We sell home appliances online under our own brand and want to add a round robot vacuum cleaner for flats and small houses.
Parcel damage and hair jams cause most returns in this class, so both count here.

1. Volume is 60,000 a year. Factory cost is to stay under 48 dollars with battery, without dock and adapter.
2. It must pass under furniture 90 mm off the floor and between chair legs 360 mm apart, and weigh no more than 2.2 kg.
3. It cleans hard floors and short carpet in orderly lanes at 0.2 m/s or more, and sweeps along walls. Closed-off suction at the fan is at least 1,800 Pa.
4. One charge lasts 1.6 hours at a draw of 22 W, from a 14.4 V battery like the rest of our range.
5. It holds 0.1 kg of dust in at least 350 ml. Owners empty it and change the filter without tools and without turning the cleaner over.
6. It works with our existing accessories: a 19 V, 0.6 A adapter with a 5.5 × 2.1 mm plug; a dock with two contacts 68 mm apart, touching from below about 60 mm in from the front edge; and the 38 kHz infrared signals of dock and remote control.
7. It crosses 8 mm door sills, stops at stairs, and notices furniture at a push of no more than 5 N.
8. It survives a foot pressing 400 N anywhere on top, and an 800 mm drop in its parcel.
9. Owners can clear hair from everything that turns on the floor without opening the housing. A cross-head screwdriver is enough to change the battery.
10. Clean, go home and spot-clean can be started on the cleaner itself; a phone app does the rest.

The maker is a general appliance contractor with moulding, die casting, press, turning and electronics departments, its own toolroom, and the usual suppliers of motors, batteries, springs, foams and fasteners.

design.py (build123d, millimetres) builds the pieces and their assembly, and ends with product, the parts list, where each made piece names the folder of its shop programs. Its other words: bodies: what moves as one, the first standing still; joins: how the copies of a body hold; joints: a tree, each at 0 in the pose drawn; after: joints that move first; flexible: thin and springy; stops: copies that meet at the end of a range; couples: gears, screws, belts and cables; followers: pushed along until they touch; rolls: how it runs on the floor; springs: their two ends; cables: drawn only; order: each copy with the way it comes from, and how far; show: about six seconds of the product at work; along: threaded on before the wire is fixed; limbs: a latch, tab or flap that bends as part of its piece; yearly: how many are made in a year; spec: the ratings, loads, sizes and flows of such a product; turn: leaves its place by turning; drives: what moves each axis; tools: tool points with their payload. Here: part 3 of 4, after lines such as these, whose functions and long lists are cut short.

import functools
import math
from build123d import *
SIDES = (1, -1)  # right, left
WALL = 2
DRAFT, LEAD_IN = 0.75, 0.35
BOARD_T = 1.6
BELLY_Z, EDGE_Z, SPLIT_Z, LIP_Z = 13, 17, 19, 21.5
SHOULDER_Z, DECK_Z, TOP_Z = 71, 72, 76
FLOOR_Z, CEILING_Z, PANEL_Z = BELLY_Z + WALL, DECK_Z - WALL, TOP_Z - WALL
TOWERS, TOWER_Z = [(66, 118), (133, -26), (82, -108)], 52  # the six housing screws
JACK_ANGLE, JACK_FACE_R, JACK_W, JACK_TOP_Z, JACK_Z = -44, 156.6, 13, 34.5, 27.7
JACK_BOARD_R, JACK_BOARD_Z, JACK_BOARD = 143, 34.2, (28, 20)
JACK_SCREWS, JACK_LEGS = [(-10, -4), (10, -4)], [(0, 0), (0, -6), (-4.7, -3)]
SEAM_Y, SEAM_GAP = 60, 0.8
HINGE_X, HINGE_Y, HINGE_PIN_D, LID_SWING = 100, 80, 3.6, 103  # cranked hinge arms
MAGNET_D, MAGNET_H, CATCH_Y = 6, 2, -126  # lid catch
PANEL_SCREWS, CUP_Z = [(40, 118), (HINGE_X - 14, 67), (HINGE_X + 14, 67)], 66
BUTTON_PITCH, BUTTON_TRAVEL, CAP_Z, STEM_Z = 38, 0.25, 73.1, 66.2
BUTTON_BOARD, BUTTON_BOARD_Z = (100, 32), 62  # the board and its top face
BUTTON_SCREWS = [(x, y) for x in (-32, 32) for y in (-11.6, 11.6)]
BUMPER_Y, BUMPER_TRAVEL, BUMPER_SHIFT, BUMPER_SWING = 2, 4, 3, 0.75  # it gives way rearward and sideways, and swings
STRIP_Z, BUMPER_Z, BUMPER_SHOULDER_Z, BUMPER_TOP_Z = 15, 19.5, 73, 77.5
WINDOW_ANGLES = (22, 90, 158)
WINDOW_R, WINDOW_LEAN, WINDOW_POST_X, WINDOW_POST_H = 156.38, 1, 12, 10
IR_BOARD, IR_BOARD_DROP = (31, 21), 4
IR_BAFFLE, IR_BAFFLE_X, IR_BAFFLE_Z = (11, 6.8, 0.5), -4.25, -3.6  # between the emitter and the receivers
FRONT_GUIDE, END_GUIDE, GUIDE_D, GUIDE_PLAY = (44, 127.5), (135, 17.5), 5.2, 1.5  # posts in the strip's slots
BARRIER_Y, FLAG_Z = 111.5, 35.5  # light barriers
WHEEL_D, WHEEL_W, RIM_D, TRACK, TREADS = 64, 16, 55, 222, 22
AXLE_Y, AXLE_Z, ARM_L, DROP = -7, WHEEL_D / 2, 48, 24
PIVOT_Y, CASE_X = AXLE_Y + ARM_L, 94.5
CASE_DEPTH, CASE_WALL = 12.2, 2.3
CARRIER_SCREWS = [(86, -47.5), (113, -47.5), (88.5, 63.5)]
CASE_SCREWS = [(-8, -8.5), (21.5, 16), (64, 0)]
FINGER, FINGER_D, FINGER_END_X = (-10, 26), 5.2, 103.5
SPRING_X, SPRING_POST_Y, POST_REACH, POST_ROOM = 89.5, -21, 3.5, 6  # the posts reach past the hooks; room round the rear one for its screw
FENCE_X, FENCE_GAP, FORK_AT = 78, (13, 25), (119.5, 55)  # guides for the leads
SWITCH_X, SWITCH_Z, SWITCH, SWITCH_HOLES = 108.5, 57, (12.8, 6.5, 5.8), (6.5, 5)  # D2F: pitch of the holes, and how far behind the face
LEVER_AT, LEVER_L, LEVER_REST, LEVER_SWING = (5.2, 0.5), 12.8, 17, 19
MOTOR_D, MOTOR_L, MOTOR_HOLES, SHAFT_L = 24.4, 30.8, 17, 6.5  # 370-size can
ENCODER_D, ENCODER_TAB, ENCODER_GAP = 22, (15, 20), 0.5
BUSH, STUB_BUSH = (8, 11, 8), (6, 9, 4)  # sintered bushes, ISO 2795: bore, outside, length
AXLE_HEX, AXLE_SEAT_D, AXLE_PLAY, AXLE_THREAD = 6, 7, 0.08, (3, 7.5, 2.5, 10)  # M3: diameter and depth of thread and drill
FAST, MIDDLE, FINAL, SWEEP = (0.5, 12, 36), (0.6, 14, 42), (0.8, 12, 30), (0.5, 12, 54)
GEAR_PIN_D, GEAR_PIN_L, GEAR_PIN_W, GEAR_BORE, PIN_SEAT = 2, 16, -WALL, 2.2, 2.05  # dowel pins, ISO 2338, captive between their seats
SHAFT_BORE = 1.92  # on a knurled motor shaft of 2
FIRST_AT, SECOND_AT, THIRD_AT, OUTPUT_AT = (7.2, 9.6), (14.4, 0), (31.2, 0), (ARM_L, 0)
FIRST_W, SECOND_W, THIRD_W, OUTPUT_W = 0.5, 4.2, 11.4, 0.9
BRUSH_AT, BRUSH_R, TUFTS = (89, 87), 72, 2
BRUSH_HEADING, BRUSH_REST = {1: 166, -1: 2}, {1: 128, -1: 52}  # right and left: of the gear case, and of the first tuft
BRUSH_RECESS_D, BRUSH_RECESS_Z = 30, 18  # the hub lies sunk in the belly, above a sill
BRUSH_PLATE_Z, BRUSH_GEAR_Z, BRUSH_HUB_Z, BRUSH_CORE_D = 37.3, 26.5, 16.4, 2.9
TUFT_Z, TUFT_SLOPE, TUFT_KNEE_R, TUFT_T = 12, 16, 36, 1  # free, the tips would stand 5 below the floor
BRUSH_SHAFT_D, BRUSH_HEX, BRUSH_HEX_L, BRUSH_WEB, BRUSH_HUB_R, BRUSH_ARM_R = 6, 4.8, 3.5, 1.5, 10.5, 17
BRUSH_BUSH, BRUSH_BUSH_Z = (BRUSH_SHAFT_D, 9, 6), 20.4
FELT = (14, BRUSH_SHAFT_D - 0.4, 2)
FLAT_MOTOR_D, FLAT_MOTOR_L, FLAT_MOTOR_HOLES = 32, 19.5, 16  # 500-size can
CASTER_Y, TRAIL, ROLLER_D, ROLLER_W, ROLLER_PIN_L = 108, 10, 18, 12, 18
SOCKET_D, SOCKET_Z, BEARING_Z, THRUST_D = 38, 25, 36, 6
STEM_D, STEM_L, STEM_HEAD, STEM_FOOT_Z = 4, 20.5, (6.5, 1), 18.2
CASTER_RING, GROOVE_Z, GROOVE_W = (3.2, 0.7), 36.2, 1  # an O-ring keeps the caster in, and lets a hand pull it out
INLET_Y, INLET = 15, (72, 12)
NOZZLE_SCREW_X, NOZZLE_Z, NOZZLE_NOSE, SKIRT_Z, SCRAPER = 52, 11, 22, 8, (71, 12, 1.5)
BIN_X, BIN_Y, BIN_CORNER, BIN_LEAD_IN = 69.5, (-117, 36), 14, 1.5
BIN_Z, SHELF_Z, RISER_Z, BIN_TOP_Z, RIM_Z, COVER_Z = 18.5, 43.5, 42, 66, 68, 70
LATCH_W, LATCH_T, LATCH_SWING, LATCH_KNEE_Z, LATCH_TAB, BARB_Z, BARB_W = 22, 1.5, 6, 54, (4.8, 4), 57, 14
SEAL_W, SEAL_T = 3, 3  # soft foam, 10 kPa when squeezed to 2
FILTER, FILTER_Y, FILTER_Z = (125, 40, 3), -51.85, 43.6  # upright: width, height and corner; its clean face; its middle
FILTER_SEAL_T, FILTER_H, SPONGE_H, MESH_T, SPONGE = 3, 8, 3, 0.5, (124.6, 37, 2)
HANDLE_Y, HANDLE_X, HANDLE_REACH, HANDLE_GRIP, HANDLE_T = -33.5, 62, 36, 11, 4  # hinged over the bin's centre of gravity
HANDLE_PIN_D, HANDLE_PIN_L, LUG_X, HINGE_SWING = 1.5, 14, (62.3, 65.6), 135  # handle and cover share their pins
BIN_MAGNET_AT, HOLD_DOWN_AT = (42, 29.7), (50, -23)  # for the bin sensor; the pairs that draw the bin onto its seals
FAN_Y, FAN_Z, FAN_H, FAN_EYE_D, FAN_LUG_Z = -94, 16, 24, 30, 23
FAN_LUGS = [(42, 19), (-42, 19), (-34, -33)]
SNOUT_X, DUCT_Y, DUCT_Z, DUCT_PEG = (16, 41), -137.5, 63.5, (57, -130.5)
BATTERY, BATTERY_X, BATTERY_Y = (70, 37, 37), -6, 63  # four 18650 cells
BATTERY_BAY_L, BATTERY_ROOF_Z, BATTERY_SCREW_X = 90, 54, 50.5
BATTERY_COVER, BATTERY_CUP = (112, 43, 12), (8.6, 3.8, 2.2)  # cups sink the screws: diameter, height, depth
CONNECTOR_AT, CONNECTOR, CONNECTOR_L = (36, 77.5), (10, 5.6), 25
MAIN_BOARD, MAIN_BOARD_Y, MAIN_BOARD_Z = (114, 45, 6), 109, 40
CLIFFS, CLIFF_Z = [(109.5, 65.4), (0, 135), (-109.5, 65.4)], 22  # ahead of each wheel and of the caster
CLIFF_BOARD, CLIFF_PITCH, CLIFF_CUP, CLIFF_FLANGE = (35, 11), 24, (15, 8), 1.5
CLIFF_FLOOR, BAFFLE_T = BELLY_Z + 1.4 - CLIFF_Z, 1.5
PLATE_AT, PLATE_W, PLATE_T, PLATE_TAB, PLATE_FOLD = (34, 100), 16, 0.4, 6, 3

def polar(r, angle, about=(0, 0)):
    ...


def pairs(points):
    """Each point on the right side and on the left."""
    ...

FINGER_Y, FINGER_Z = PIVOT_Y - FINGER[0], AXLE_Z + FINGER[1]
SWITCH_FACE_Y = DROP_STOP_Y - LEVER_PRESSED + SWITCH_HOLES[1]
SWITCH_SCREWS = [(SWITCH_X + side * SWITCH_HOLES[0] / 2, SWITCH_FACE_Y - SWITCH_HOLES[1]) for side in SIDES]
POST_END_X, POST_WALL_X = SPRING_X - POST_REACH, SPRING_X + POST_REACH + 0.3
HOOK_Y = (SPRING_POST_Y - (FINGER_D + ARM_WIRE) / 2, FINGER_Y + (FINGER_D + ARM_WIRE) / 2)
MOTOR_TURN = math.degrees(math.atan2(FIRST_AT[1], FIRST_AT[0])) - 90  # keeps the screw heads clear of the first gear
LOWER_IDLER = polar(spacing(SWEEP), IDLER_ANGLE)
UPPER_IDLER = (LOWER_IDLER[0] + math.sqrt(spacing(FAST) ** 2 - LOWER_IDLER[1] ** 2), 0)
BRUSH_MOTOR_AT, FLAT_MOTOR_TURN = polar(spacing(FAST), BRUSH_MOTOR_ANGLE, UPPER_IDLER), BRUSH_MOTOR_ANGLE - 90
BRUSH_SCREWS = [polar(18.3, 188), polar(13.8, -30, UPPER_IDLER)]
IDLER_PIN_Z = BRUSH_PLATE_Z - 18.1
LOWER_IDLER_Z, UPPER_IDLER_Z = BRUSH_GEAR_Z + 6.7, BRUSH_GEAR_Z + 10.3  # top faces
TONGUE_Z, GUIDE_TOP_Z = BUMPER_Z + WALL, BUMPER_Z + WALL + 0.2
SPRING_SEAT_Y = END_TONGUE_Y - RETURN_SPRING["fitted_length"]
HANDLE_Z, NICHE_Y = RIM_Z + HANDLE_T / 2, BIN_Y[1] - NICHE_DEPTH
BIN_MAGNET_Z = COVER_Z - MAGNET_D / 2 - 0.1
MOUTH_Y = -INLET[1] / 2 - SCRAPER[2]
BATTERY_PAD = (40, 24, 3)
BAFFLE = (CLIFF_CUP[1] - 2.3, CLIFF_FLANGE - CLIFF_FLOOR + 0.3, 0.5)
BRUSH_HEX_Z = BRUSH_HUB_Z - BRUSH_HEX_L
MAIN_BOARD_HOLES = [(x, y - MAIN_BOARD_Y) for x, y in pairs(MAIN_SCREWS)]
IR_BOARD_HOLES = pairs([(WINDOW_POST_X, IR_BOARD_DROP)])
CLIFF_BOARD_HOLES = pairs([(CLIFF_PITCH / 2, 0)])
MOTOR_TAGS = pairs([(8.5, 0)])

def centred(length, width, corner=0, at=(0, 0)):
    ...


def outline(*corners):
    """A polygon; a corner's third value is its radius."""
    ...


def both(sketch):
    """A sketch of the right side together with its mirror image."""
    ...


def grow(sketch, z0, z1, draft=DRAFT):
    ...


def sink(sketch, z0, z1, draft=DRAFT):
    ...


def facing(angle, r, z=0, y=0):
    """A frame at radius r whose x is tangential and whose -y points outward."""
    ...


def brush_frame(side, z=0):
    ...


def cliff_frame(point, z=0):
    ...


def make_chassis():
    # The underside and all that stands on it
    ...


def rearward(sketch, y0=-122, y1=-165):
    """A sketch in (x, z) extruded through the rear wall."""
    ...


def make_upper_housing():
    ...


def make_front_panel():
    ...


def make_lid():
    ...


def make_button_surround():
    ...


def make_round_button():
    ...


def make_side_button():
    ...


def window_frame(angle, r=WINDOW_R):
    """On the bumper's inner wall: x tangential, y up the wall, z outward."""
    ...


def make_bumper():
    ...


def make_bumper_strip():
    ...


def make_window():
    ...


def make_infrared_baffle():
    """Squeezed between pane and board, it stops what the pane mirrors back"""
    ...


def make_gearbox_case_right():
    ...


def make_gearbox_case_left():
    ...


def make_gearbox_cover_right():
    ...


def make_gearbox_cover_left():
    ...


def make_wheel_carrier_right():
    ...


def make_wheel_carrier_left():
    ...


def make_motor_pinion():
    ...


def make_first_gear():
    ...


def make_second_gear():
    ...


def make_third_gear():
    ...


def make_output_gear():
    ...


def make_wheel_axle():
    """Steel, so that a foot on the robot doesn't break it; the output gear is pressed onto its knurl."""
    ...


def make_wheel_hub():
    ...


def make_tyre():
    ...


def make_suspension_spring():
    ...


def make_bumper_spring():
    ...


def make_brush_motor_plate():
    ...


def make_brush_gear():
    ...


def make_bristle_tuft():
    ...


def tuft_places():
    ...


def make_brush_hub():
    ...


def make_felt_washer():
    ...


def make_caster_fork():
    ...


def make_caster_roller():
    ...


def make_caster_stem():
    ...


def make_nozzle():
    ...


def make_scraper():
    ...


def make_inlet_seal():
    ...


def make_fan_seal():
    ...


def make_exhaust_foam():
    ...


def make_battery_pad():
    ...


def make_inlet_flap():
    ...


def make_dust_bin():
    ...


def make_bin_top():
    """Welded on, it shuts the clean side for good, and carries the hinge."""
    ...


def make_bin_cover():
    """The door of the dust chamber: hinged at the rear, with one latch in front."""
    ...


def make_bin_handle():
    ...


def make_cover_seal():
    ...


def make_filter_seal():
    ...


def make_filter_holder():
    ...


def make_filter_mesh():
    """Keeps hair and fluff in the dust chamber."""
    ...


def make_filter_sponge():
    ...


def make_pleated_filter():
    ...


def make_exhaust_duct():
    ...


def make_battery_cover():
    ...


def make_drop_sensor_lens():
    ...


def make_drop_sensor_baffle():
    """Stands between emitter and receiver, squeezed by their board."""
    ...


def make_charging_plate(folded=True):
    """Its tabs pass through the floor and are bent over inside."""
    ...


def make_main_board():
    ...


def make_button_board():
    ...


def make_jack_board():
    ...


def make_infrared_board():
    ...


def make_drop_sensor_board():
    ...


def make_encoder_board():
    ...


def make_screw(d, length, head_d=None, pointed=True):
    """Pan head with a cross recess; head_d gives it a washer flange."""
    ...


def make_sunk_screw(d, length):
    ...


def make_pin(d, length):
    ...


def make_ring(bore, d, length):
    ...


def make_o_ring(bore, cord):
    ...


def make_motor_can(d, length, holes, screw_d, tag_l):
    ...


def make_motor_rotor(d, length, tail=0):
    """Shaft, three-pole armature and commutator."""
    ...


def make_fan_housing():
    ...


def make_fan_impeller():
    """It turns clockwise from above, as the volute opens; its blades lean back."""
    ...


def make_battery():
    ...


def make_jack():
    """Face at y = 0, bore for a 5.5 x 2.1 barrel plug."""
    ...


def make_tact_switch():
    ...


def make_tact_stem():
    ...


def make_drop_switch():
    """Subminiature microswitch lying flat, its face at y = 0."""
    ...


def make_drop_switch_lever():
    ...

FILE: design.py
def make_battery_connector():
    """Mated; the socket's flange lies on z = 0 and its wings catch under the wall."""
    half, depth = CONNECTOR[0] / 2, CONNECTOR[1]
    with BuildPart() as connector:
        grow(centred(2 * half + 2, depth + 2), 0, 1.2, 0)
        grow(centred(*CONNECTOR), 0, 0.2 - WALL, 0)
        grow(centred(2 * half - 2, depth), 0.2 - WALL, 8 - CONNECTOR_L, 0)
        grow(centred(2 * half - 2.6, depth - 1.2), 8 - CONNECTOR_L, -CONNECTOR_L, 0)
        add(rearward(both(outline((half - 1, -13), (half + 0.6, -WALL - 0.05), (half, -WALL - 0.05), (half - 1, -9))), 1.5, -1.5))
    return connector.part


def make_light_barrier():
    with BuildPart() as barrier:
        grow(centred(13, 6.4), 0, -10.5, 0)
        sink(centred(5, 7), -3, -10.5, 0)
    return barrier.part


# Places

OVER = Rotation(180, 0, 0)
ALONG_Y = Rotation(-90, 0, 0)
ALONG_X = Rotation(0, 90, 0)
ON_EDGE = Rotation(90, 90, 0) * Location((0, 0, -BAFFLE_T / 2))


def at(point, z, turn=0):
    return Location((*point, z), (0, 0, turn))


def on_arm(side, point, w, turn=0):
    frame = Plane((side * CASE_X, PIVOT_Y, AXLE_Z), (0, -1, 0), (-side, 0, 0)).location
    return frame * at((point[0], side * point[1]), w, side * turn)


def meshed(turn, teeth, here, other_teeth, there):
    """How far the other gear is turned, so that its gaps take this one's teeth."""
    line = math.degrees(math.atan2(there[1] - here[1], there[0] - here[0]))
    return line + 180 + 180 / other_teeth - (turn - line) * teeth / other_teeth


THIRD_TURN = meshed(0, FINAL[2], OUTPUT_AT, FINAL[1], THIRD_AT)
SECOND_TURN = meshed(THIRD_TURN, MIDDLE[2], THIRD_AT, MIDDLE[1], SECOND_AT)
FIRST_TURN = meshed(SECOND_TURN, FAST[2], SECOND_AT, FAST[1], FIRST_AT)
PINION_TURN = meshed(FIRST_TURN, FAST[2], FIRST_AT, FAST[1], (0, 0))


def brush_turns(side):
    """Of the brush, the lower and the upper idler and the motor pinion."""
    brush = BRUSH_REST[side] - BRUSH_HEADING[side]
    lower = meshed(brush, SWEEP[2], (0, 0), SWEEP[1], LOWER_IDLER)
    upper = meshed(lower, FAST[2], LOWER_IDLER, FAST[1], UPPER_IDLER)
    return brush, lower, upper, meshed(upper, FAST[2], UPPER_IDLER, FAST[1], BRUSH_MOTOR_AT)


def wheel_motor_place(side):
    return on_arm(side, (0, 0), -WALL, MOTOR_TURN + 180 * (side < 0))


def encoder_place(side):
    return wheel_motor_place(side) * Location((0, 0, -MOTOR_L - ENCODER_GAP), (0, 180, 0))


def wheel_place(side):
    return on_arm(side, OUTPUT_AT, CASE_X - TRACK / 2) * OVER


def drop_switch_place(side):
    return Location((side * SWITCH_X, SWITCH_FACE_Y, SWITCH_Z + SWITCH[2] / 2), (0, 180 * (side < 0), 0))


def brush_motor_place(side):
    return brush_frame(side) * at(BRUSH_MOTOR_AT, BRUSH_PLATE_Z + WALL, FLAT_MOTOR_TURN) * OVER


def brush_place(side, z):
    return brush_frame(side) * at((0, 0), z, brush_turns(side)[0])


def infrared_place(angle):
    return window_frame(angle) * at((0, -IR_BOARD_DROP), -WINDOW_POST_H - BOARD_T)


def drop_board_place(point):
    return cliff_frame(point, CLIFF_Z + CLIFF_FLANGE)


def spot(place, point=(0, 0, 0)):
    return [round(v, 2) for v in (place * Location(point)).position]


def heading(place, way):
    return [round(v, 4) for v in (place * Location(way)).position - place.position]


MAIN_BOARD_PLACE = at((0, MAIN_BOARD_Y), MAIN_BOARD_Z)
BUTTON_BOARD_PLACE = at((0, SEAM_Y), BUTTON_BOARD_Z - BOARD_T)
JACK_BOARD_PLACE = facing(JACK_ANGLE, JACK_BOARD_R, JACK_BOARD_Z)
FILTER_PLACE = at((0, FILTER_Y), FILTER_Z) * Rotation(0.6, 0, 0) * ALONG_Y  # it leans with the draft of its seat
ROLLER_AT = (0, CASTER_Y - TRAIL, ROLLER_D / 2)
BUTTON_X = (0, BUTTON_PITCH, -BUTTON_PITCH)
HANDS = {1: "right", -1: "left"}

SHORT_SCREWS = {
    "fan": [at((x, FAN_Y + y), FAN_LUG_Z + WALL) for x, y in FAN_LUGS],
    **{f"{hand} motor plate": [brush_frame(side) * at(point, BRUSH_PLATE_Z + WALL) for point in BRUSH_SCREWS] for side, hand in HANDS.items()},
    **{f"{hand} gearbox": [on_arm(side, point, CASE_DEPTH + WALL) for point in CASE_SCREWS] for side, hand in HANDS.items()},
    **{f"{hand} carrier": [at((side * x, y), AXLE_Z + WALL) for x, y in CARRIER_SCREWS] for side, hand in HANDS.items()},
    **{f"{hand} brush": [brush_place(side, BRUSH_HEX_Z - BRUSH_WEB) * OVER] for side, hand in HANDS.items()},
    "main board": [MAIN_BOARD_PLACE * at(point, BOARD_T) for point in MAIN_BOARD_HOLES],
    "jack board": [JACK_BOARD_PLACE * at(point, BOARD_T) for point in JACK_SCREWS],
    "button board": [BUTTON_BOARD_PLACE * at(point, 0) * OVER for point in BUTTON_SCREWS],
    "front panel": [at(point, CUP_Z - WALL) * OVER for point in pairs(PANEL_SCREWS)],
    "battery cover": [at(point, BELLY_Z + BATTERY_CUP[2]) * OVER for point in pairs([(BATTERY_SCREW_X, BATTERY_Y)])],
}


def screws(use):
    first = sum(len(SHORT_SCREWS[key]) for key in list(SHORT_SCREWS)[:list(SHORT_SCREWS).index(use)])
    return copies("Short screw", *range(first + 1, first + len(SHORT_SCREWS[use]) + 1))


def copies(name, *numbers):
    return [f"{name}-{number}" for number in numbers]


if __name__ == "__main__":
    first_gear, pinion, window = make_first_gear(), make_motor_pinion(), make_window()
    washer_screw, magnet = make_screw(2.6, 6, 10), make_ring(0, MAGNET_D, MAGNET_H)

    def each(piece, places):
        return [place * piece for place in places]

    assembly = Compound(children=[
        Location() * make_chassis(),  # Chassis-1
        Location() * make_upper_housing(),  # Upper housing-1
        Location() * make_front_panel(),  # Front panel-1
        Location() * make_lid(),  # Lid-1
        *each(magnet, [at((0, CATCH_Y), DECK_Z - MAGNET_H), at((0, CATCH_Y), DECK_Z + 0.1), at(BIN_MAGNET_AT, BIN_MAGNET_Z) * ALONG_Y]),  # Magnet
        *each(magnet, [at(point, z) for z in (BIN_Z, BIN_Z - 0.1 - MAGNET_H) for point in pairs([HOLD_DOWN_AT])]),  # Magnet
        at((0, SEAM_Y), 0) * make_button_surround(),  # Button surround-1
        at((0, SEAM_Y), 0) * make_round_button(),  # Round button-1
        *each(make_side_button(), [at((0, SEAM_Y), 0, turn) for turn in (0, 180)]),  # Side button
        BUTTON_BOARD_PLACE * make_button_board(),  # Button board-1
        *each(make_tact_switch(), [at((x, SEAM_Y), BUTTON_BOARD_Z) for x in BUTTON_X]),  # Tactile switch
        *each(make_tact_stem(), [at((x, SEAM_Y), BUTTON_BOARD_Z) for x in BUTTON_X]),  # Tactile switch stem

        Location() * make_bumper(),  # Bumper-1
        Location() * make_bumper_strip(),  # Bumper strip-1
        *each(window, [window_frame(angle) for angle in WINDOW_ANGLES[::2]]),  # Window
        window_frame(WINDOW_ANGLES[1]) * window,  # Front window-1
        *each(make_infrared_baffle(), [window_frame(angle) * at((IR_BAFFLE_X, 0), IR_BAFFLE_Z - IR_BAFFLE[1] / 2) * ON_EDGE for angle in WINDOW_ANGLES]),  # Infrared baffle
        *each(make_infrared_board(), [infrared_place(angle) for angle in WINDOW_ANGLES]),  # Infrared board
        *each(make_screw(2.2, 6.5), [infrared_place(angle) * at(point, 0) * OVER for angle in WINDOW_ANGLES for point in IR_BOARD_HOLES]),  # Small screw

        *each(make_bumper_spring(), [at(point, BUMPER_Z + WALL / 2) * ALONG_Y for point in pairs([(END_GUIDE[0], SPRING_SEAT_Y)])]),  # Bumper spring
        *each(washer_screw, [at(point, GUIDE_TOP_Z) for point in pairs([FRONT_GUIDE, END_GUIDE])]),  # Washer screw

        on_arm(1, (0, 0), 0) * make_gearbox_case_right(),  # Gearbox case right-1
        on_arm(-1, (0, 0), 0) * make_gearbox_case_left(),  # Gearbox case left-1
        on_arm(1, (0, 0), 0) * make_gearbox_cover_right(),  # Gearbox cover right-1
        on_arm(-1, (0, 0), 0) * make_gearbox_cover_left(),  # Gearbox cover left-1
        Location() * make_wheel_carrier_right(),  # Wheel carrier right-1
        Location() * make_wheel_carrier_left(),  # Wheel carrier left-1
        *each(make_motor_can(MOTOR_D, MOTOR_L, MOTOR_HOLES, 3, 2.6), [wheel_motor_place(side) for side in SIDES]),  # Wheel motor
        *each(make_motor_rotor(MOTOR_D, MOTOR_L, 6.2), [wheel_motor_place(side) for side in SIDES]),  # Wheel motor rotor
        *each(make_screw(3, 5, pointed=False), [wheel_motor_place(side) * at(point, WALL) for side in SIDES for point in pairs([(MOTOR_HOLES / 2, 0)])]),  # Wheel motor screw
        *each(make_encoder_board(), [encoder_place(side) for side in SIDES]),  # Encoder board
        *each(make_ring(SHAFT_BORE, 12, 2.5), [encoder_place(side) * at((0, 0), 2 * BOARD_T) for side in SIDES]),  # Encoder magnet
        *each(pinion, [on_arm(side, (0, 0), FIRST_W - 0.1, PINION_TURN) for side in SIDES]),  # Motor pinion
        *each(first_gear, [on_arm(side, FIRST_AT, FIRST_W, FIRST_TURN) for side in SIDES]),  # First gear
        *each(make_second_gear(), [on_arm(side, SECOND_AT, SECOND_W, SECOND_TURN) for side in SIDES]),  # Second gear
        *each(make_third_gear(), [on_arm(side, THIRD_AT, THIRD_W, THIRD_TURN) * OVER for side in SIDES]),  # Third gear
        *each(make_output_gear(), [on_arm(side, OUTPUT_AT, OUTPUT_W) for side in SIDES]),  # Output gear
        *each(make_wheel_axle(), [on_arm(side, OUTPUT_AT, OUTPUT_W) for side in SIDES]),  # Wheel axle
        *each(make_pin(GEAR_PIN_D, GEAR_PIN_L), [on_arm(side, point, GEAR_PIN_W) for side in SIDES for point in (FIRST_AT, SECOND_AT, THIRD_AT)]),  # Gear pin
        *each(make_ring(*BUSH), [on_arm(side, OUTPUT_AT, OUTPUT_W - 0.2 - BUSH[2]) for side in SIDES]),  # Axle bush
        *each(make_ring(*STUB_BUSH), [on_arm(side, OUTPUT_AT, CASE_DEPTH) for side in SIDES]),  # Stub bush
        *each(make_wheel_hub(), [wheel_place(side) for side in SIDES]),  # Wheel hub
        *each(make_tyre(), [wheel_place(side) for side in SIDES]),  # Tyre
        *each(make_screw(AXLE_THREAD[0], 8, pointed=False), [wheel_place(side) * at((0, 0), 1) for side in SIDES]),  # Wheel screw
        *each(make_suspension_spring(), [at((side * SPRING_X, HOOK_Y[0]), FINGER_Z) * ALONG_Y * Rotation(0, 0, 90) for side in SIDES]),  # Suspension spring
        *each(washer_screw, [on_arm(side, FINGER, CASE_X - POST_END_X) for side in SIDES]),  # Washer screw
        *each(washer_screw, [at((side * POST_END_X, SPRING_POST_Y), FINGER_Z) * Rotation(0, -side * 90, 0) for side in SIDES]),  # Washer screw
        *each(make_drop_switch(), [drop_switch_place(side) for side in SIDES]),  # Drop switch
        *each(make_drop_switch_lever(), [drop_switch_place(side) for side in SIDES]),  # Drop switch lever
        *each(make_screw(2, 10), [at((side * x, y), SWITCH_Z + SWITCH[2]) for side in SIDES for x, y in SWITCH_SCREWS]),  # Switch screw

        *each(make_brush_motor_plate(), [brush_frame(side, BRUSH_PLATE_Z) for side in SIDES]),  # Brush motor plate
        *each(make_motor_can(FLAT_MOTOR_D, FLAT_MOTOR_L, FLAT_MOTOR_HOLES, 2.5, 2.6), [brush_motor_place(side) for side in SIDES]),  # Brush motor
        *each(make_motor_rotor(FLAT_MOTOR_D, FLAT_MOTOR_L), [brush_motor_place(side) for side in SIDES]),  # Brush motor rotor
        *each(make_screw(2.5, 5, pointed=False), [brush_motor_place(side) * at(point, WALL) for side in SIDES for point in pairs([(FLAT_MOTOR_HOLES / 2, 0)])]),  # Brush motor screw
        *each(pinion, [brush_frame(side) * at(BRUSH_MOTOR_AT, UPPER_IDLER_Z - 3.2, brush_turns(side)[3]) for side in SIDES]),  # Motor pinion
        *each(first_gear, [brush_frame(side) * at(UPPER_IDLER, UPPER_IDLER_Z, brush_turns(side)[2]) * OVER for side in SIDES]),  # First gear
        *each(first_gear, [brush_frame(side) * at(LOWER_IDLER, LOWER_IDLER_Z, brush_turns(side)[1]) * OVER for side in SIDES]),  # First gear
        *each(make_pin(GEAR_PIN_D, 20), [brush_frame(side) * at(point, IDLER_PIN_Z) for side in SIDES for point in (UPPER_IDLER, LOWER_IDLER)]),  # Brush gear pin
        *each(make_ring(*BRUSH_BUSH), [brush_frame(side, BRUSH_BUSH_Z) for side in SIDES]),  # Brush bush
        *each(make_brush_gear(), [brush_place(side, BRUSH_GEAR_Z) for side in SIDES]),  # Brush gear
        *each(make_felt_washer(), [brush_frame(side, BRUSH_RECESS_Z - FELT[2]) for side in SIDES]),  # Felt washer
        *each(make_brush_hub(), [brush_place(side, TUFT_Z) for side in SIDES]),  # Brush hub
        *each(make_bristle_tuft(), [brush_place(side, TUFT_Z) * place for side in SIDES for place in tuft_places()]),  # Bristle tuft

        at((0, CASTER_Y), 0) * make_caster_fork(),  # Caster fork-1
        at((0, CASTER_Y), STEM_FOOT_Z) * make_caster_stem(),  # Caster stem-1
        at((0, CASTER_Y), GROOVE_Z + CASTER_RING[1] / 2) * make_o_ring(*CASTER_RING),  # Caster ring-1
        Location(ROLLER_AT) * ALONG_X * make_caster_roller(),  # Caster roller-1
        Location(ROLLER_AT) * ALONG_X * at((0, 0), -ROLLER_PIN_L / 2) * make_pin(GEAR_PIN_D, ROLLER_PIN_L),  # Roller pin-1

        at((0, INLET_Y), 0) * make_nozzle(),  # Nozzle-1
        *each(make_sunk_screw(2.6, 7), [at(point, NOZZLE_Z + 0.2) * OVER for point in pairs([(NOZZLE_SCREW_X, INLET_Y)])]),  # Nozzle screw
        at((0, INLET_Y + MOUTH_Y), BELLY_Z - 0.2 - SCRAPER[1] / 2) * ALONG_Y * make_scraper(),  # Scraper-1
        at((0, INLET_Y), FLOOR_Z) * make_inlet_seal(),  # Inlet seal-1
        Location() * make_dust_bin(),  # Dust bin-1
        at((0, INLET_Y), RISER_Z) * make_inlet_flap(),  # Inlet flap-1
        Location() * make_bin_top(),  # Bin top-1
        FILTER_PLACE * at((0, 0), -FILTER_SEAL_T) * make_filter_seal(),  # Filter seal-1
        FILTER_PLACE * make_filter_holder(),  # Filter holder-1
        FILTER_PLACE * make_pleated_filter(),  # Pleated filter-1
        FILTER_PLACE * at((0, 0), FILTER_H) * make_filter_sponge(),  # Filter sponge-1
        FILTER_PLACE * at((0, 0), FILTER_H + SPONGE_H) * make_filter_mesh(),  # Filter mesh-1
        at((0, 0), COVER_Z - SEAL_T) * make_cover_seal(),  # Cover seal-1
        Location() * make_bin_cover(),  # Bin cover-1
        at((0, HANDLE_Y), HANDLE_Z) * make_bin_handle(),  # Bin handle-1
        *each(make_pin(HANDLE_PIN_D, HANDLE_PIN_L), [at((side * (BIN_X - HANDLE_PIN_L), HANDLE_Y), HANDLE_Z) * Rotation(0, side * 90, 0) for side in SIDES]),  # Handle pin
        at((0, FAN_Y), FAN_Z) * make_fan_housing(),  # Fan housing-1
        at((0, FAN_Y), FAN_Z) * make_fan_impeller(),  # Fan impeller-1
        at((0, FAN_Y), FAN_Z + FAN_H) * make_fan_seal(),  # Fan seal-1
        Location() * make_exhaust_duct(),  # Exhaust duct-1
        at((0, DUCT_Y - WALL), FLOOR_Z) * Rotation(90 + DRAFT, 0, 0) * at((0, 1), 0) * make_exhaust_foam(),  # Exhaust foam-1

        at((BATTERY_X, BATTERY_Y), FLOOR_Z) * make_battery(),  # Battery-1
        at(CONNECTOR_AT, BATTERY_ROOF_Z + WALL) * make_battery_connector(),  # Battery connector-1
        at((BATTERY_X, BATTERY_Y), BATTERY_ROOF_Z - BATTERY_PAD[2]) * make_battery_pad(),  # Battery pad-1
        at((0, BATTERY_Y), BELLY_Z) * make_battery_cover(),  # Battery cover-1
        MAIN_BOARD_PLACE * make_main_board(),  # Main board-1
        *each(make_light_barrier(), [at(point, MAIN_BOARD_Z) for point in pairs([(FRONT_GUIDE[0], BARRIER_Y)])]),  # Light barrier
        JACK_BOARD_PLACE * make_jack_board(),  # Jack board-1
        facing(JACK_ANGLE, JACK_FACE_R, JACK_Z) * make_jack(),  # Charging jack-1
        *each(make_charging_plate(), [at(point, BELLY_Z - PLATE_T) for point in pairs([PLATE_AT])]),  # Charging plate
        *each(make_drop_sensor_lens(), [cliff_frame(point, CLIFF_Z) for point in CLIFFS]),  # Drop sensor lens
        *each(make_drop_sensor_baffle(), [cliff_frame(point, CLIFF_Z + CLIFF_FLOOR + BAFFLE[1] / 2) * ON_EDGE for point in CLIFFS]),  # Drop sensor baffle
        *each(make_drop_sensor_board(), [drop_board_place(point) for point in CLIFFS]),  # Drop sensor board
        *each(make_screw(2.6, 10), [drop_board_place(point) * at(hole, BOARD_T) for point in CLIFFS for hole in CLIFF_BOARD_HOLES]),  # Long screw
        *each(make_screw(2.6, 8), [place for places in SHORT_SCREWS.values() for place in places]),  # Short screw
        *each(make_screw(2.9, 9.5), [at(point, TOWER_Z - WALL) * OVER for point in pairs(TOWERS)]),  # Housing screw
    ])


# Harness and its sockets (x and y from the middle of their board, and the heading of the row of pins)
KEY_SHIFT = 0.75  # of a wheel lead's cores: its plugs have six poles, the first blank, so that they can't be swapped with an infrared lead's five
SOCKETS = {
    "fan": (-37, -18.5, 0), "left drop": (-27, -18.5, 0), "buttons": (-11, -18.5, 0), "battery": (14, -18, 0), "right drop": (27, -18.5, 0), "jack": (37, -18.5, 0),
    "right wheel": (53.5, -7 - KEY_SHIFT, 90), "right brush": (53.5, 3.5, 90), "right cliff": (53.5, 12, 90), "right infrared": (39, 18.5, 0),
    "left wheel": (-53.5, -7 + KEY_SHIFT, 270), "left brush": (-53.5, 3.5, 90), "left cliff": (-53.5, 12, 90), "left infrared": (-39, 18.5, 0),
    "front infrared": (-16.5, 18.5, 0), "front cliff": (16, 18.5, 0), "dock": (30, -9, 0),
}
JACK_SOCKET, BUTTON_SOCKET, CLIFF_SOCKET, IR_SOCKET, ENCODER_SOCKET = (0, 6, 0), (-16, 11, 180), (0, 1.2, 0), (0, -5.5, 0), (0, 14.5, 180)
CORES = ["red", "black", "yellow", "white", "blue", "green", "orange", "grey"]  # by pin


def wire(d, colour, held):
    """One core through points, each given as (body, Vector)."""
    legs = [(b - a).normalized() for (_, a), (_, b) in zip(held, held[1:])]
    tangents = [(a + b).normalized() for a, b in zip(legs[:1] + legs, legs + legs[-1:])]
    through = [[body, [round(v, 2) for v in point], [round(v, 3) for v in tangent]] for (body, point), tangent in zip(held, tangents)]
    return {"d": d, "finish": f"{colour} plastic", "through": through}


def row(place, points, pitch, turn=0, body="frame"):
    """A plug: its points in the coordinates of place, and the step from one pin to the next."""
    return [(body, Vector(spot(place, point))) for point in points], Vector(heading(place, (*polar(pitch, turn), 0)))


def loom(d, count, start, way, end):
    """Cores that join like pins of the plugs at both ends, and run as a round bundle along the way between."""
    (first, first_step), (last, last_step) = start, end
    way = [Vector(*point) for point in way]
    path, lateral, frames = [first[-1][1], *way, last[0][1]], first_step.normalized(), []
    for before, after in zip(path, path[2:]):
        tangent = (after - before).normalized()
        lateral = (lateral - tangent * lateral.dot(tangent)).normalized()
        frames.append((lateral, tangent.cross(lateral)))
    r, cores = (d + 0.15) / 2 / math.sin(math.pi / count), []
    for k in range(count):
        pin, (u, v) = k - (count - 1) / 2, polar(r, 180 + (-1) ** k * ((k + 1) // 2) * 360 / count)
        bundle = [("frame", point + side * u + up * v) for point, (side, up) in zip(way, frames)]
        cores.append(wire(d, CORES[k], [*[(body, point + first_step * pin) for body, point in first], *bundle, *[(body, point + last_step * pin) for body, point in last]]))
    return cores


def into(socket, pitch=1.5, shift=0):
    x, y, turn = SOCKETS[socket]
    return row(MAIN_BOARD_PLACE, [(*polar(shift, turn, (x, y)), BOARD_T + rise) for rise in (9, 0)], pitch, turn)


def infrared_plug(angle):
    return row(infrared_place(angle), [(0, y, z) for y, z in ((IR_SOCKET[1], BOARD_T + 0.6), (-11.5, BOARD_T + 1), (-16.5, -1.5))], 1.5, body="bumper")


def cliff_plug(point):
    return row(drop_board_place(point), [(*CLIFF_SOCKET[:2], BOARD_T + z) for z in (0, 8)], 1.5)


def side_leads(side):
    hand, k = HANDS[side], (0 if side > 0 else 2)

    def way(*points):
        return [(side * x, y, z) for x, y, z in points]

    encoder = row(encoder_place(side), [(-KEY_SHIFT, y, BOARD_T + z) for y, z in ((ENCODER_SOCKET[1], 0.6), (23, 1.5))], 1.5, ENCODER_SOCKET[2], f"{hand} arm")
    switch = row(drop_switch_place(side), [(0, -9.8, 0), (0, -12.5, 0.4 * side)], 10.2)
    tags = row(brush_motor_place(side), [(0, 0, -FLAT_MOTOR_L - z) for z in (2.6, 5.5)], 2 * MOTOR_TAGS[0][0], 180 * (side < 0))  # crossed on the left, so that both sweep inward
    dock = [spot(MAIN_BOARD_PLACE, (SOCKETS["dock"][0] + side, SOCKETS["dock"][1], z)) for z in (-7, 0)]
    tab = (side * PLATE_AT[0], PLATE_AT[1] + PLATE_W / 2 - 2)
    slack = [(-27, 100, 30), (0, 96, 31), (20, 97, 29.5)] if side < 0 else [(38, 100, 25), (38, 91, 25), (31, 88.5, 25), (27, 93, 26)]
    plate = [(*tab, FLOOR_Z + PLATE_T), (*tab, 21), *slack, *dock]
    if side > 0:  # the leads pass in front of the right brush motor, and behind the left one
        wheel = [(115, 74, 44), (104, 89, 43.5), (88, 100, 44), (72, 101, 49), (60, 102, 56)]
        brush = [(68, 92, 66), (58, 106, 63), (54, 112, 57)]
        cliff = [(112, 73, 39), (115, 81, 41), (102, 96, 42), (86, 105, 43), (70, 106, 48), (59, 113, 56), (54, 120, 56)]
        infrared = [(125, 61, 35), (120, 73, 39), (115.5, 81, 45.5), (102, 97, 46.5), (87, 108.5, 48), (72, 109.5, 54), (60, 111, 62), (48, 119, 62), (41, 126, 58)]
    else:
        wheel = [(113, 70.5, 44), (98, 70, 42.5), (80, 67, 43), (64, 70, 44), (56, 81, 50), (54, 93, 57)]
        brush = [(68, 103, 65), (57, 110, 60)]
        cliff = [(107, 72.5, 39), (97, 73.5, 42), (80, 72, 43), (66, 76, 46), (58, 86, 55), (56, 100, 61), (50, 112, 61), (52, 120, 56)]
        infrared = [(125, 61, 35), (117, 74, 39), (99, 77, 42), (84, 76, 43.5), (69, 77, 52), (58, 84, 62), (50, 99, 62), (46, 111, 58), (41, 124, 57)]
    return [
        *loom(0.9, 5, encoder, way((127, 25, 60), (122, 36, 65), (119.5, 47, 60), (*FORK_AT, 55.5), (118, 64, 50), *wheel), into(f"{hand} wheel", shift=KEY_SHIFT)),
        *loom(0.9, 2, switch, way((102, 16, 64), (90, 21, 66), (79, 36, 65), (74, 54, 61), (57, 72, 57), (48, 84, 59), (37, 88.5, 60), (29, 90, 57)), into(f"{hand} drop")),
        *loom(1.1, 2, tags, way(*brush), into(f"{hand} brush", 3)),  # on the outer poles of three, so that it can't be swapped with the jack's lead
        *loom(0.9, 4, cliff_plug(CLIFFS[k]), way(*cliff), into(f"{hand} cliff")),
        *loom(0.9, 5, infrared_plug(WINDOW_ANGLES[k]), way(*infrared), into(f"{hand} infrared")),
        wire(1.2, CORES[side < 0], [("frame", Vector(*point)) for point in plate]),
    ]


def harness():
    connector = at(CONNECTOR_AT, BATTERY_ROOF_Z + WALL)
    pack = row(at((BATTERY_X + BATTERY[0] / 2, BATTERY_Y + 2), FLOOR_Z + 29), [(0, 0, 0), (5, 0, 0)], 2.5, 90)
    plug, socket = row(connector, [(0, 0, -CONNECTOR_L - z) for z in (5, 0)], 2.5), row(connector, [(0, 0, 1.2), (0, 1.2, 5)], 2.5)
    jack = row(JACK_BOARD_PLACE, [(*JACK_SOCKET[:2], BOARD_T + z) for z in (0, 9)], 2)
    fan = row(at((0, FAN_Y), FAN_LUG_Z), [(-34, 0, 0), (-44, 0, 0)], 2, 90)
    buttons = row(BUTTON_BOARD_PLACE, [(BUTTON_SOCKET[0], v, BOARD_T + z) for v, z in ((BUTTON_SOCKET[1], 0.6), (19, 1.5))], 1.5, BUTTON_SOCKET[2])
    along_well = [(75.8, -40, 54.5), (75.8, -14, 54.5), (75.5, 16, 54.5), (75, 34, 54.5), (73.5, 48, 54.5), (64, 62, 51), (52, 76, 51), (47, 87, 54), (41, 90, 56)]
    # 270 long, in two turns above the main board: the top is laid aside with its lead plugged in
    service_loop = [(-24, 87, 63), (-33, 100, 63), (-26, 114, 63), (0, 119, 63), (24, 115, 63), (31, 106, 63), (20, 98.5, 63), (0, 97, 63),
                    (-20, 100, 60), (-24, 108, 58), (-10, 114, 58), (10, 113, 58), (18, 107, 58), (8, 101, 58), (-6, 98, 57)]
    return [
        *loom(1.4, 3, pack, [(39, 59, 41), (38.5, 50, 33), (38, 54, 22), (36.5, 69, 19.5)], plug),
        *loom(1.4, 3, socket, [(29, 84, 63.5), (18, 89, 60)], into("battery", 2.5)),
        *loom(1.2, 2, jack, [(92, -84, 54), (80, -62, 53), *along_well], into("jack", 2)),
        *loom(1.1, 4, fan, [(-58, FAN_Y, 23), (-72, FAN_Y, 23), (-82, -84, 28), (-80, -62, 48), *[(-x, y, z) for x, y, z in along_well]], into("fan", 2)),
        *loom(0.8, 8, buttons, service_loop, into("buttons")),
        *loom(0.9, 4, cliff_plug(CLIFFS[1]), [(8, 136, 45), (14, 134, 55)], into("front cliff")),
        *loom(0.9, 5, infrared_plug(90), [(-9, 139, 35), (-14, 136, 46), (-16.5, 133, 55)], into("front infrared")),
        *side_leads(1), *side_leads(-1),
    ]


def made(name, material, finish, **more):
    return {name: {"folder": name.lower().replace(" ", "_"), "material": material, "finish": finish, **more}}


def tapped(d, pitch, span):
    return [{"male": False, "d": d, "pitch": pitch, "from": [x, 0, 0], "to": [x, 0, -4.5]} for x in (span / 2, -span / 2)]


def hinge(name, on, place, axis, **more):
    return {"name": name, "type": "hinge", "on": on, "moves": more.pop("moves", name), "at": place, "axis": axis, **more}


def slide(name, place, axis, limits, **more):
    return {"name": name, "type": "slide", "on": "frame", "moves": name, "at": place, "axis": axis, "range": limits, **more}


def put(names, way=None, travel=None, **more):
    return {"put": [names] if isinstance(names, str) else names, **({"from": way, "travel": travel} if way else {}), **more}


UP, DOWN, ACROSS = [0, 0, 1], [0, 0, -1], [1, 0, 0]


def wheel_module(side):
    """Bodies, joins, joints and assembly of one wheel with its gearbox and suspension."""
    hand, n = HANDS[side], 1 if side > 0 else 2
    arm, wheel, inboard, outboard = f"{hand} arm", f"{hand} wheel", [-side, 0, 0], [side, 0, 0]
    case, cover, carrier = (f"{name} {hand}-1" for name in ("Gearbox case", "Gearbox cover", "Wheel carrier"))
    motor, rotor, encoder, magnet, pinion, first, second, third, output, bush, hub, tyre, screw, spring, switch, lever = (f"{name}-{n}" for name in (
        "Wheel motor", "Wheel motor rotor", "Encoder board", "Encoder magnet", "Motor pinion", "First gear", "Second gear", "Third gear", "Output gear", "Axle bush",
        "Wheel hub", "Tyre", "Wheel screw", "Suspension spring", "Drop switch", "Drop switch lever"))
    pins, motor_screws = copies("Gear pin", 3 * n - 2, 3 * n - 1, 3 * n), copies("Wheel motor screw", 2 * n - 1, 2 * n)
    axle, stub_bush, (anchor, post_screw) = f"Wheel axle-{n}", f"Stub bush-{n}", copies("Washer screw", 4 + n, 6 + n)
    shafts = [wheel, f"{hand} third gear", f"{hand} second gear", f"{hand} first gear", f"{hand} wheel rotor"]
    gears = [output, third, second, first, pinion]
    return {
        "bodies": {arm: [case, cover, motor, encoder, bush, stub_bush, anchor, *pins, *motor_screws, *screws(f"{hand} gearbox")], wheel: [axle, output, hub, tyre, screw],
                   shafts[1]: [third], shafts[2]: [second], shafts[3]: [first], shafts[4]: [rotor, pinion, magnet], f"{hand} drop switch": [lever]},
        "joins": [[bush, case, "press"], [stub_bush, cover, "press"], [output, axle, "press"], [pinion, rotor, "press"], [magnet, rotor, "press"], [encoder, motor, "solder"], [tyre, hub, "overmould"]],
        "joints": [hinge(f"{hand} suspension", "frame", spot(on_arm(side, (0, 0), 0)), ACROSS, moves=arm, range=[0, DROP], lifted=True),
                   *[hinge(name, arm, spot(on_arm(side, point, 6)), ACROSS) for name, point in zip(shafts, (OUTPUT_AT, THIRD_AT, SECOND_AT, FIRST_AT, (0, 0)))],
                   hinge(f"{hand} drop switch", "frame", spot(drop_switch_place(side), (*LEVER_AT, 0)), [0, 0, side], range=[0, LEVER_SWING])],
        "stops": [{"joint": f"{hand} suspension", "at": angle, "between": [case, carrier]} for angle in (0, DROP)],
        "couples": [{"follows": shafts[k + 1], "drive": shafts[k], "ratio": -stage[2] / stage[1], "between": [gears[k + 1], gears[k]]} for k, stage in enumerate((FINAL, MIDDLE, FAST, FAST))],
        "followers": [{"joint": f"{hand} drop switch", "between": [lever, case], "toward": -1}],
        "springs": [{"copy": spring, "from": ["frame", [side * SPRING_X, HOOK_Y[0], FINGER_Z]], "to": [arm, [side * SPRING_X, HOOK_Y[1], FINGER_Z]]}],
        # 2.5 mN m at 4850 rpm through 67.5:1 at 72%; the driver's limit of 0.45 A sets the peak. The hexagon carries the torque, not the wheel's screw.
        "drives": [{"joint": wheel, "by": [motor, rotor], "rated": 0.12, "peak": 0.4, "speed": 430, "brake": False}],
        "order": [{"group": arm, "steps": [
            put(case), put(bush, outboard, 12), put(pins, inboard, 20), put([motor, rotor], outboard, 40), put(motor_screws, inboard, 20), put(pinion, inboard, 20),
            put(encoder, outboard, 10), put(magnet, outboard, 6), {"group": f"{hand} axle", "steps": [put(axle), put(output, inboard, 18)]}, put(f"@{hand} axle", inboard, 32),
            put(first, inboard, 20), put(second, inboard, 20), put(third, inboard, 20),
            {"group": f"{hand} cover", "steps": [put(cover), put(stub_bush, outboard, 8)]}, put(f"@{hand} cover", inboard, 12), put(screws(f"{hand} gearbox"), inboard, 12),
            {"group": wheel, "steps": [put(hub), put(tyre, outboard, 20)]},  # the tyre comes moulded on its hub
            put(f"@{wheel}", outboard, 45), put(screw, outboard, 20)]},
            put(f"@{arm}", UP, 80), put(carrier, UP, 50), put(screws(f"{hand} carrier"), UP, 40), put([switch, lever], UP, 15), put(copies("Switch screw", 2 * n - 1, 2 * n), UP, 15),
            put(spring, path=[[-side * (2 * POST_REACH - 0.4), 0, 0], [0, 0, 15]]), put([anchor, post_screw], inboard, 10)],
    }


def brush_drive(side):
    hand, n = HANDS[side], 1 if side > 0 else 2
    plate, motor, rotor, gear, hub = (f"{name}-{n}" for name in ("Brush motor plate", "Brush motor", "Brush motor rotor", "Brush gear", "Brush hub"))
    pinion, upper, lower = f"Motor pinion-{2 + n}", f"First gear-{2 + n}", f"First gear-{4 + n}"
    pins, tufts = copies("Brush gear pin", 2 * n - 1, 2 * n), copies("Bristle tuft", *range(TUFTS * (n - 1) + 1, TUFTS * n + 1))
    shafts, gears = [f"{hand} brush", f"{hand} lower idler", f"{hand} upper idler", f"{hand} brush rotor"], [gear, lower, upper, pinion]
    return {
        "bodies": {shafts[0]: [gear, hub, *tufts, *screws(f"{hand} brush")], shafts[1]: [lower], shafts[2]: [upper], shafts[3]: [rotor, pinion]},
        "joins": [[f"Brush bush-{n}", "Chassis-1", "press"], [pinion, rotor, "press"], *[[hub, tuft, "overmould"] for tuft in tufts], [f"Felt washer-{n}", "Chassis-1", "glue"]],
        "joints": [hinge(name, "frame", spot(brush_frame(side), (*point, BRUSH_GEAR_Z)), UP) for name, point in zip(shafts, ((0, 0), LOWER_IDLER, UPPER_IDLER, BRUSH_MOTOR_AT))],
        "couples": [{"follows": shafts[k + 1], "drive": shafts[k], "ratio": -stage[2] / stage[1], "between": [gears[k + 1], gears[k]]} for k, stage in enumerate((SWEEP, FAST, FAST))],
        # 1.3 mN m at 5000 rpm through 40.5:1 at 75%; the controller cuts a jammed brush at 0.3 A, which sets the peak. The hexagon carries the torque.
        "drives": [{"joint": shafts[0], "by": [motor, rotor], "rated": 0.04, "peak": 0.14, "speed": 750, "brake": False}],
        "order": [put([*pins, f"Brush bush-{n}"], UP, 25), put(gear, UP, 30), put(lower, UP, 20), put(upper, UP, 20),
                  {"group": f"{hand} brush drive", "steps": [put(plate), put([motor, rotor], UP, 10), put(copies("Brush motor screw", 2 * n - 1, 2 * n), DOWN, 10), put(pinion, DOWN, 10)]},
                  put(f"@{hand} brush drive", UP, 15), put(screws(f"{hand} motor plate"), UP, 30)],
        # the tufts come moulded into their hub
        "last": [{"group": shafts[0], "steps": [put(hub), *[put(tuft, heading(brush_place(side, 0) * place, (1, 0, 0)), 12) for tuft, place in zip(tufts, tuft_places())]]}, put(f"@{shafts[0]}", DOWN, 15), put(screws(f"{hand} brush"), DOWN, 12)],
    }


MODULES = [wheel_module(side) for side in SIDES] + [brush_drive(side) for side in SIDES]


def gathered(key, modules=MODULES):
    return [item for module in modules for item in module.get(key, [])]


def window_steps(n, angle):
    inward = heading(window_frame(angle), (0, 0, -1))
    return [put(WINDOWS[n - 1], inward, 15), put(f"Infrared baffle-{n}", inward, 10), put(f"Infrared board-{n}", inward, 10), put(copies("Small screw", 2 * n - 1, 2 * n), inward, 10)]


SHELL, BLACK, GEAR = "#4b4b4e plastic", "black plastic", "white plastic"
WINDOWS = ["Window-1", "Front window-1", "Window-2"]
BUTTONS = {"auto button": "Round button-1", "home button": "Side button-1", "spot button": "Side button-2"}
BIN = ["Dust bin-1", "Bin top-1", "Inlet flap-1", "Filter seal-1", "Filter holder-1", "Pleated filter-1", "Filter sponge-1", "Filter mesh-1", *copies("Magnet", 4, 5), *copies("Handle pin", 1, 2)]
WHEEL_MOTOR, BRUSH_MOTOR = "DC motor RF-370 12 V 0.2 A 5600 rpm, knurled shaft at both ends", "DC motor RF-500 12 V 0.15 A 5600 rpm, knurled shaft"
FAN, TACT, MICROSWITCH = "brushless fan motor with centrifugal blower, inlet guard and driver, 14.4 V 15 W 2000 Pa", "tactile switch 6x6x7, 1.6 N", "microswitch D2F-FL with hinge lever, 30 V 0.5 A"

product = {
    "name": "Robot vacuum cleaner",
    "yearly": 60000,
    "pieces": {
        **made("Chassis", "ABS", "#303032 plastic"), **made("Upper housing", "ABS", SHELL), **made("Front panel", "ABS", SHELL), **made("Lid", "ABS", SHELL),
        **made("Button surround", "ABS", "chrome"), **made("Round button", "PC", "#414144 plastic"), **made("Side button", "ABS", BLACK),
        **made("Bumper", "ABS", SHELL), **made("Bumper strip", "ABS", SHELL), **made("Window", "PC", "#2446c0 plastic"), **made("Front window", "PC", BLACK, folder="window"),
        **made("Gearbox case right", "ABS", BLACK), **made("Gearbox case left", "ABS", BLACK), **made("Gearbox cover right", "ABS", BLACK), **made("Gearbox cover left", "ABS", BLACK),
        **made("Wheel carrier right", "ABS", BLACK), **made("Wheel carrier left", "ABS", BLACK),
        **made("Motor pinion", "acetal (POM)", GEAR), **made("First gear", "acetal (POM)", GEAR), **made("Second gear", "acetal (POM)", GEAR),
        **made("Third gear", "acetal (POM)", GEAR), **made("Output gear", "acetal (POM)", GEAR), **made("Brush gear", "acetal (POM)", GEAR),
        **made("Wheel axle", "cold-heading steel C10C", "nickel"), **made("Wheel hub", "ABS", BLACK), **made("Tyre", "TPE", "dark grey rubber"),
        **made("Suspension spring", "spring steel", "zinc steel"), **made("Bumper spring", "spring steel", "zinc steel"),
        **made("Brush motor plate", "ABS", BLACK), **made("Brush hub", "PP", BLACK), **made("Felt washer", "felt", "grey felt"),
        **made("Caster fork", "acetal (POM)", BLACK), **made("Caster roller", "acetal (POM)", GEAR), **made("Caster stem", "cold-heading steel C10C", "zinc steel"),
        **made("Nozzle", "ABS", BLACK), **made("Scraper", "rubber EPDM", "black rubber"), **made("Inlet seal", "foam", "black foam"), **made("Fan seal", "foam", "black foam"),
        **made("Dust bin", "ABS", "clear"), **made("Bin top", "ABS", "clear"), **made("Bin cover", "ABS", "clear"), **made("Bin handle", "ABS", "grey plastic"), **made("Filter holder", "ABS", "grey plastic"),
        **made("Inlet flap", "rubber EPDM", "black rubber"), **made("Cover seal", "foam", "black foam"), **made("Filter seal", "foam", "black foam"),
        **made("Filter mesh", "fabric", "white nylon mesh"), **made("Filter sponge", "foam", "black foam"), **made("Exhaust duct", "ABS", BLACK), **made("Exhaust foam", "foam", "black foam"),
        **made("Battery cover", "ABS", "#303032 plastic"), **made("Battery pad", "foam", "black foam"), **made("Drop sensor lens", "PC", "clear"),
        **made("Drop sensor baffle", "rubber EPDM", "black rubber"), **made("Infrared baffle", "rubber EPDM", "black rubber"), **made("Charging plate", "steel DC01", "nickel", set=True),
        **made("Main board", "FR4", "green"), **made("Button board", "FR4", "green"), **made("Jack board", "FR4", "green"),
        **made("Infrared board", "FR4", "green"), **made("Drop sensor board", "FR4", "green"), **made("Encoder board", "FR4", "green"),
        "Wheel motor": {"bought": WHEEL_MOTOR, "finish": "zinc steel", "material": "steel", "grams": 37, "threads": tapped(3, 0.5, MOTOR_HOLES)},
        "Wheel motor rotor": {"bought": WHEEL_MOTOR, "finish": "steel", "material": "steel", "grams": 14},
        "Brush motor": {"bought": BRUSH_MOTOR, "finish": "zinc steel", "material": "steel", "grams": 31, "threads": tapped(2.5, 0.45, FLAT_MOTOR_HOLES)},
        "Brush motor rotor": {"bought": BRUSH_MOTOR, "finish": "steel", "material": "steel", "grams": 12},
        "Fan housing": {"bought": FAN, "finish": BLACK, "material": "PBT-GF30", "grams": 85},
        "Fan impeller": {"bought": FAN, "finish": "grey plastic", "material": "PBT-GF30", "grams": 30},
        "Tactile switch": {"bought": TACT, "finish": "steel", "material": "PA6", "grams": 0.2},
        "Tactile switch stem": {"bought": TACT, "finish": BLACK, "material": "PA6", "grams": 0.1},
        "Drop switch": {"bought": MICROSWITCH, "finish": BLACK, "material": "PBT-GF30", "grams": 0.5},
        "Drop switch lever": {"bought": MICROSWITCH, "finish": "steel", "material": "stainless steel 304", "grams": 0.1},

        "Battery": {"bought": "Li-ion battery pack 4S 18650 14.4 V 2600 mAh with protection board and thermistor", "finish": "blue plastic", "grams": 195},
        "Battery connector": {"bought": "panel-mount connector JST SM, 3 poles, 3 A, socket and plug", "finish": BLACK, "material": "PA6", "grams": 1.2},
        "Charging jack": {"bought": "DC jack 5.5x2.1, board mount, 24 V 2 A", "finish": "#2a2a2d plastic", "material": "PBT-GF30", "grams": 2},
        "Light barrier": {"bought": "slotted photo interrupter ITR9608", "finish": BLACK, "material": "PC", "grams": 0.7},
        "Encoder magnet": {"bought": "8-pole rubber-bonded ferrite encoder magnet 12x2x2.5", "finish": "dark grey", "grams": 1.2},
        "Axle bush": {"bought": "sintered bronze bush 8x11x8", "finish": "bronze", "material": "sintered bronze", "grams": 2.4},
        "Stub bush": {"bought": "sintered bronze bush 6x9x4", "finish": "bronze", "material": "sintered bronze", "grams": 0.9},
        "Brush bush": {"bought": "sintered bronze bush 6x9x6", "finish": "bronze", "material": "sintered bronze", "grams": 1.4},
        "Bristle tuft": {"bought": "nylon bristle tuft 65 mm", "finish": BLACK, "material": "PA6", "grams": 0.2, "flexible": True},
        "Pleated filter": {"bought": "pleated HEPA filter 125x40x8", "finish": "white paper", "material": "paper", "grams": 10},
        "Magnet": {"bought": "MAGNET 6x2"}, "Caster ring": {"bought": "ORING 3.2x0.7"},
        "Gear pin": {"bought": "ISO2338 2x16"}, "Brush gear pin": {"bought": "ISO2338 2x20"},
        "Roller pin": {"bought": "pin 2x18, knurled at one end", "finish": "zinc steel", "material": "steel", "grams": 0.4},
        "Handle pin": {"bought": "pin 1.5x14, knurled in the middle", "finish": "zinc steel", "material": "steel", "grams": 0.2},
        "Short screw": {"bought": "TAPPING 2.6x8"}, "Long screw": {"bought": "TAPPING 2.6x10"}, "Small screw": {"bought": "TAPPING 2.2x6.5"},
        "Switch screw": {"bought": "TAPPING 2x10"}, "Housing screw": {"bought": "TAPPING 2.9x9.5"},
        "Wheel motor screw": {"bought": "ISO7045 M3x5"}, "Brush motor screw": {"bought": "ISO7045 M2.5x5"}, "Wheel screw": {"bought": "ISO7045 M3x8"},  # each carries a thread-locking patch
        "Nozzle screw": {"bought": "countersunk tapping screw 2.6x7, cross recess", "finish": "zinc steel", "material": "steel", "grams": 0.25,
                         "threads": [{"male": True, "d": 2.6, "pitch": -1.17, "from": [0, 0, -1.2], "to": [0, 0, -7]}]},
        "Washer screw": {"bought": "washer-head tapping screw 2.6x6, head 10, cross recess", "finish": "zinc steel", "material": "steel", "grams": 0.7,
                         "threads": [{"male": True, "d": 2.6, "pitch": -1.17, "from": [0, 0, 0], "to": [0, 0, -6]}]},
    },
    "bodies": {
        "frame": ["Chassis-1"],
        **{name: parts for module in MODULES for name, parts in module["bodies"].items()},
        "fan": ["Fan impeller-1"],
        "caster": ["Caster fork-1", "Caster stem-1", "Caster ring-1", "Roller pin-1"],
        "caster roller": ["Caster roller-1"],
        "bumper": ["Bumper-1", "Bumper strip-1", *WINDOWS, *copies("Infrared baffle", 1, 2, 3), *copies("Infrared board", 1, 2, 3), *copies("Small screw", *range(1, 7))],
        "lid": ["Lid-1", "Magnet-2"],
        "bin": BIN,
        "cover": ["Bin cover-1", "Cover seal-1", "Magnet-3"],
        "handle": ["Bin handle-1"],
        **{name: [cap, f"Tactile switch stem-{n}"] for n, (name, cap) in enumerate(BUTTONS.items(), 1)},
    },
    "joins": [
        *gathered("joins"),
        ["Magnet-1", "Upper housing-1", "glue"], ["Magnet-2", "Lid-1", "glue"], ["Magnet-3", "Bin cover-1", "glue"],
        *[[magnet, "Dust bin-1", "glue"] for magnet in copies("Magnet", 4, 5)], *[[magnet, "Chassis-1", "glue"] for magnet in copies("Magnet", 6, 7)],
        *[[cap, f"Tactile switch stem-{n}", "rests"] for n, cap in enumerate(BUTTONS.values(), 1)],
        *[[switch, "Button board-1", "solder"] for switch in copies("Tactile switch", 1, 2, 3)],
        *[[barrier, "Main board-1", "solder"] for barrier in copies("Light barrier", 1, 2)], ["Charging jack-1", "Jack board-1", "solder"],
        ["Bumper strip-1", "Bumper-1", "weld"],  # ultrasonic; the ridge that melts away is not drawn
        *[[window, "Bumper-1", "glue"] for window in WINDOWS], ["Battery connector-1", "Chassis-1", "snap"],
        ["Caster stem-1", "Caster fork-1", "press"], ["Roller pin-1", "Caster fork-1", "press"],
        *[[plate, "Chassis-1", "stake"] for plate in copies("Charging plate", 1, 2)],
        ["Scraper-1", "Nozzle-1", "glue"], ["Inlet seal-1", "Chassis-1", "glue"], ["Fan seal-1", "Fan housing-1", "glue"], ["Battery pad-1", "Chassis-1", "glue"],
        ["Exhaust foam-1", "Exhaust duct-1", "glue"], ["Cover seal-1", "Bin cover-1", "glue"], ["Filter seal-1", "Pleated filter-1", "glue"],
        ["Inlet flap-1", "Dust bin-1", "glue"], ["Filter mesh-1", "Filter holder-1", "glue"], ["Filter holder-1", "Dust bin-1", "snap"],
        ["Bin top-1", "Dust bin-1", "weld"],  # ultrasonic, as the bumper's strip
        *[[pin, "Bin top-1", "press"] for pin in copies("Handle pin", 1, 2)],
    ],
    "joints": [
        *gathered("joints"),
        hinge("fan", "frame", [0, FAN_Y, FAN_Z + 5], UP),
        hinge("caster", "frame", [0, CASTER_Y, SOCKET_Z], UP),
        hinge("caster roller", "caster", list(ROLLER_AT), ACROSS),
        {**slide("bumper", [0, END_GUIDE[1], TONGUE_Z], [0, 1, 0], {"slide": [-BUMPER_TRAVEL, 0], "turn": [-BUMPER_SWING, BUMPER_SWING]}),
         "type": "turn-slide", "about": UP, "after": {"bumper.slide": -BUMPER_TRAVEL / 2}},
        # magnets keep the lid shut and the bin down; open, the lid leans 13 degrees past upright on its stop
        hinge("lid", "frame", [0, HINGE_Y, DECK_Z], [-1, 0, 0], range=[0, LID_SWING], holds_by="hand"),
        slide("bin", [0, HANDLE_Y, BIN_Z], UP, [0, 60], comes_out=True, holds_by="hand", after={"lid": LID_SWING}),
        hinge("handle", "bin", [0, HANDLE_Y, HANDLE_Z], [-1, 0, 0], range=[0, HINGE_SWING], holds_by="hand", after={"lid": LID_SWING}),
        hinge("cover", "bin", [0, HANDLE_Y, HANDLE_Z], ACROSS, range=[0, HINGE_SWING], holds_by=["Bin cover-1", "Dust bin-1"], after={"lid": LID_SWING, "bin": 60, "latch": LATCH_SWING}),
        *[slide(name, [x, SEAM_Y, STEM_Z], UP, [-BUTTON_TRAVEL, 0], holds_by=[f"Tactile switch-{n}", f"Tactile switch stem-{n}"]) for n, (name, x) in enumerate(zip(BUTTONS, BUTTON_X), 1)],
    ],
    "stops": [
        *gathered("stops"),
        *[{"joint": "bumper.slide", "at": end, "between": ["Bumper strip-1", "Chassis-1"]} for end in (-BUMPER_TRAVEL, 0)],
        {"joint": "lid", "at": 0, "between": ["Lid-1", "Upper housing-1"]}, {"joint": "lid", "at": LID_SWING, "between": ["Lid-1", "Front panel-1"]},
        {"joint": "bin", "at": 0, "between": ["Dust bin-1", "Chassis-1"]},
        {"joint": "handle", "at": 0, "between": ["Bin handle-1", "Bin top-1"]}, {"joint": "cover", "at": 0, "between": ["Cover seal-1", "Dust bin-1"]},
        *[{"joint": joint, "at": HINGE_SWING, "between": ["Bin handle-1", "Bin cover-1"]} for joint in ("handle", "cover")],
    ],
    "couples": gathered("couples"),
    "followers": gathered("followers"),
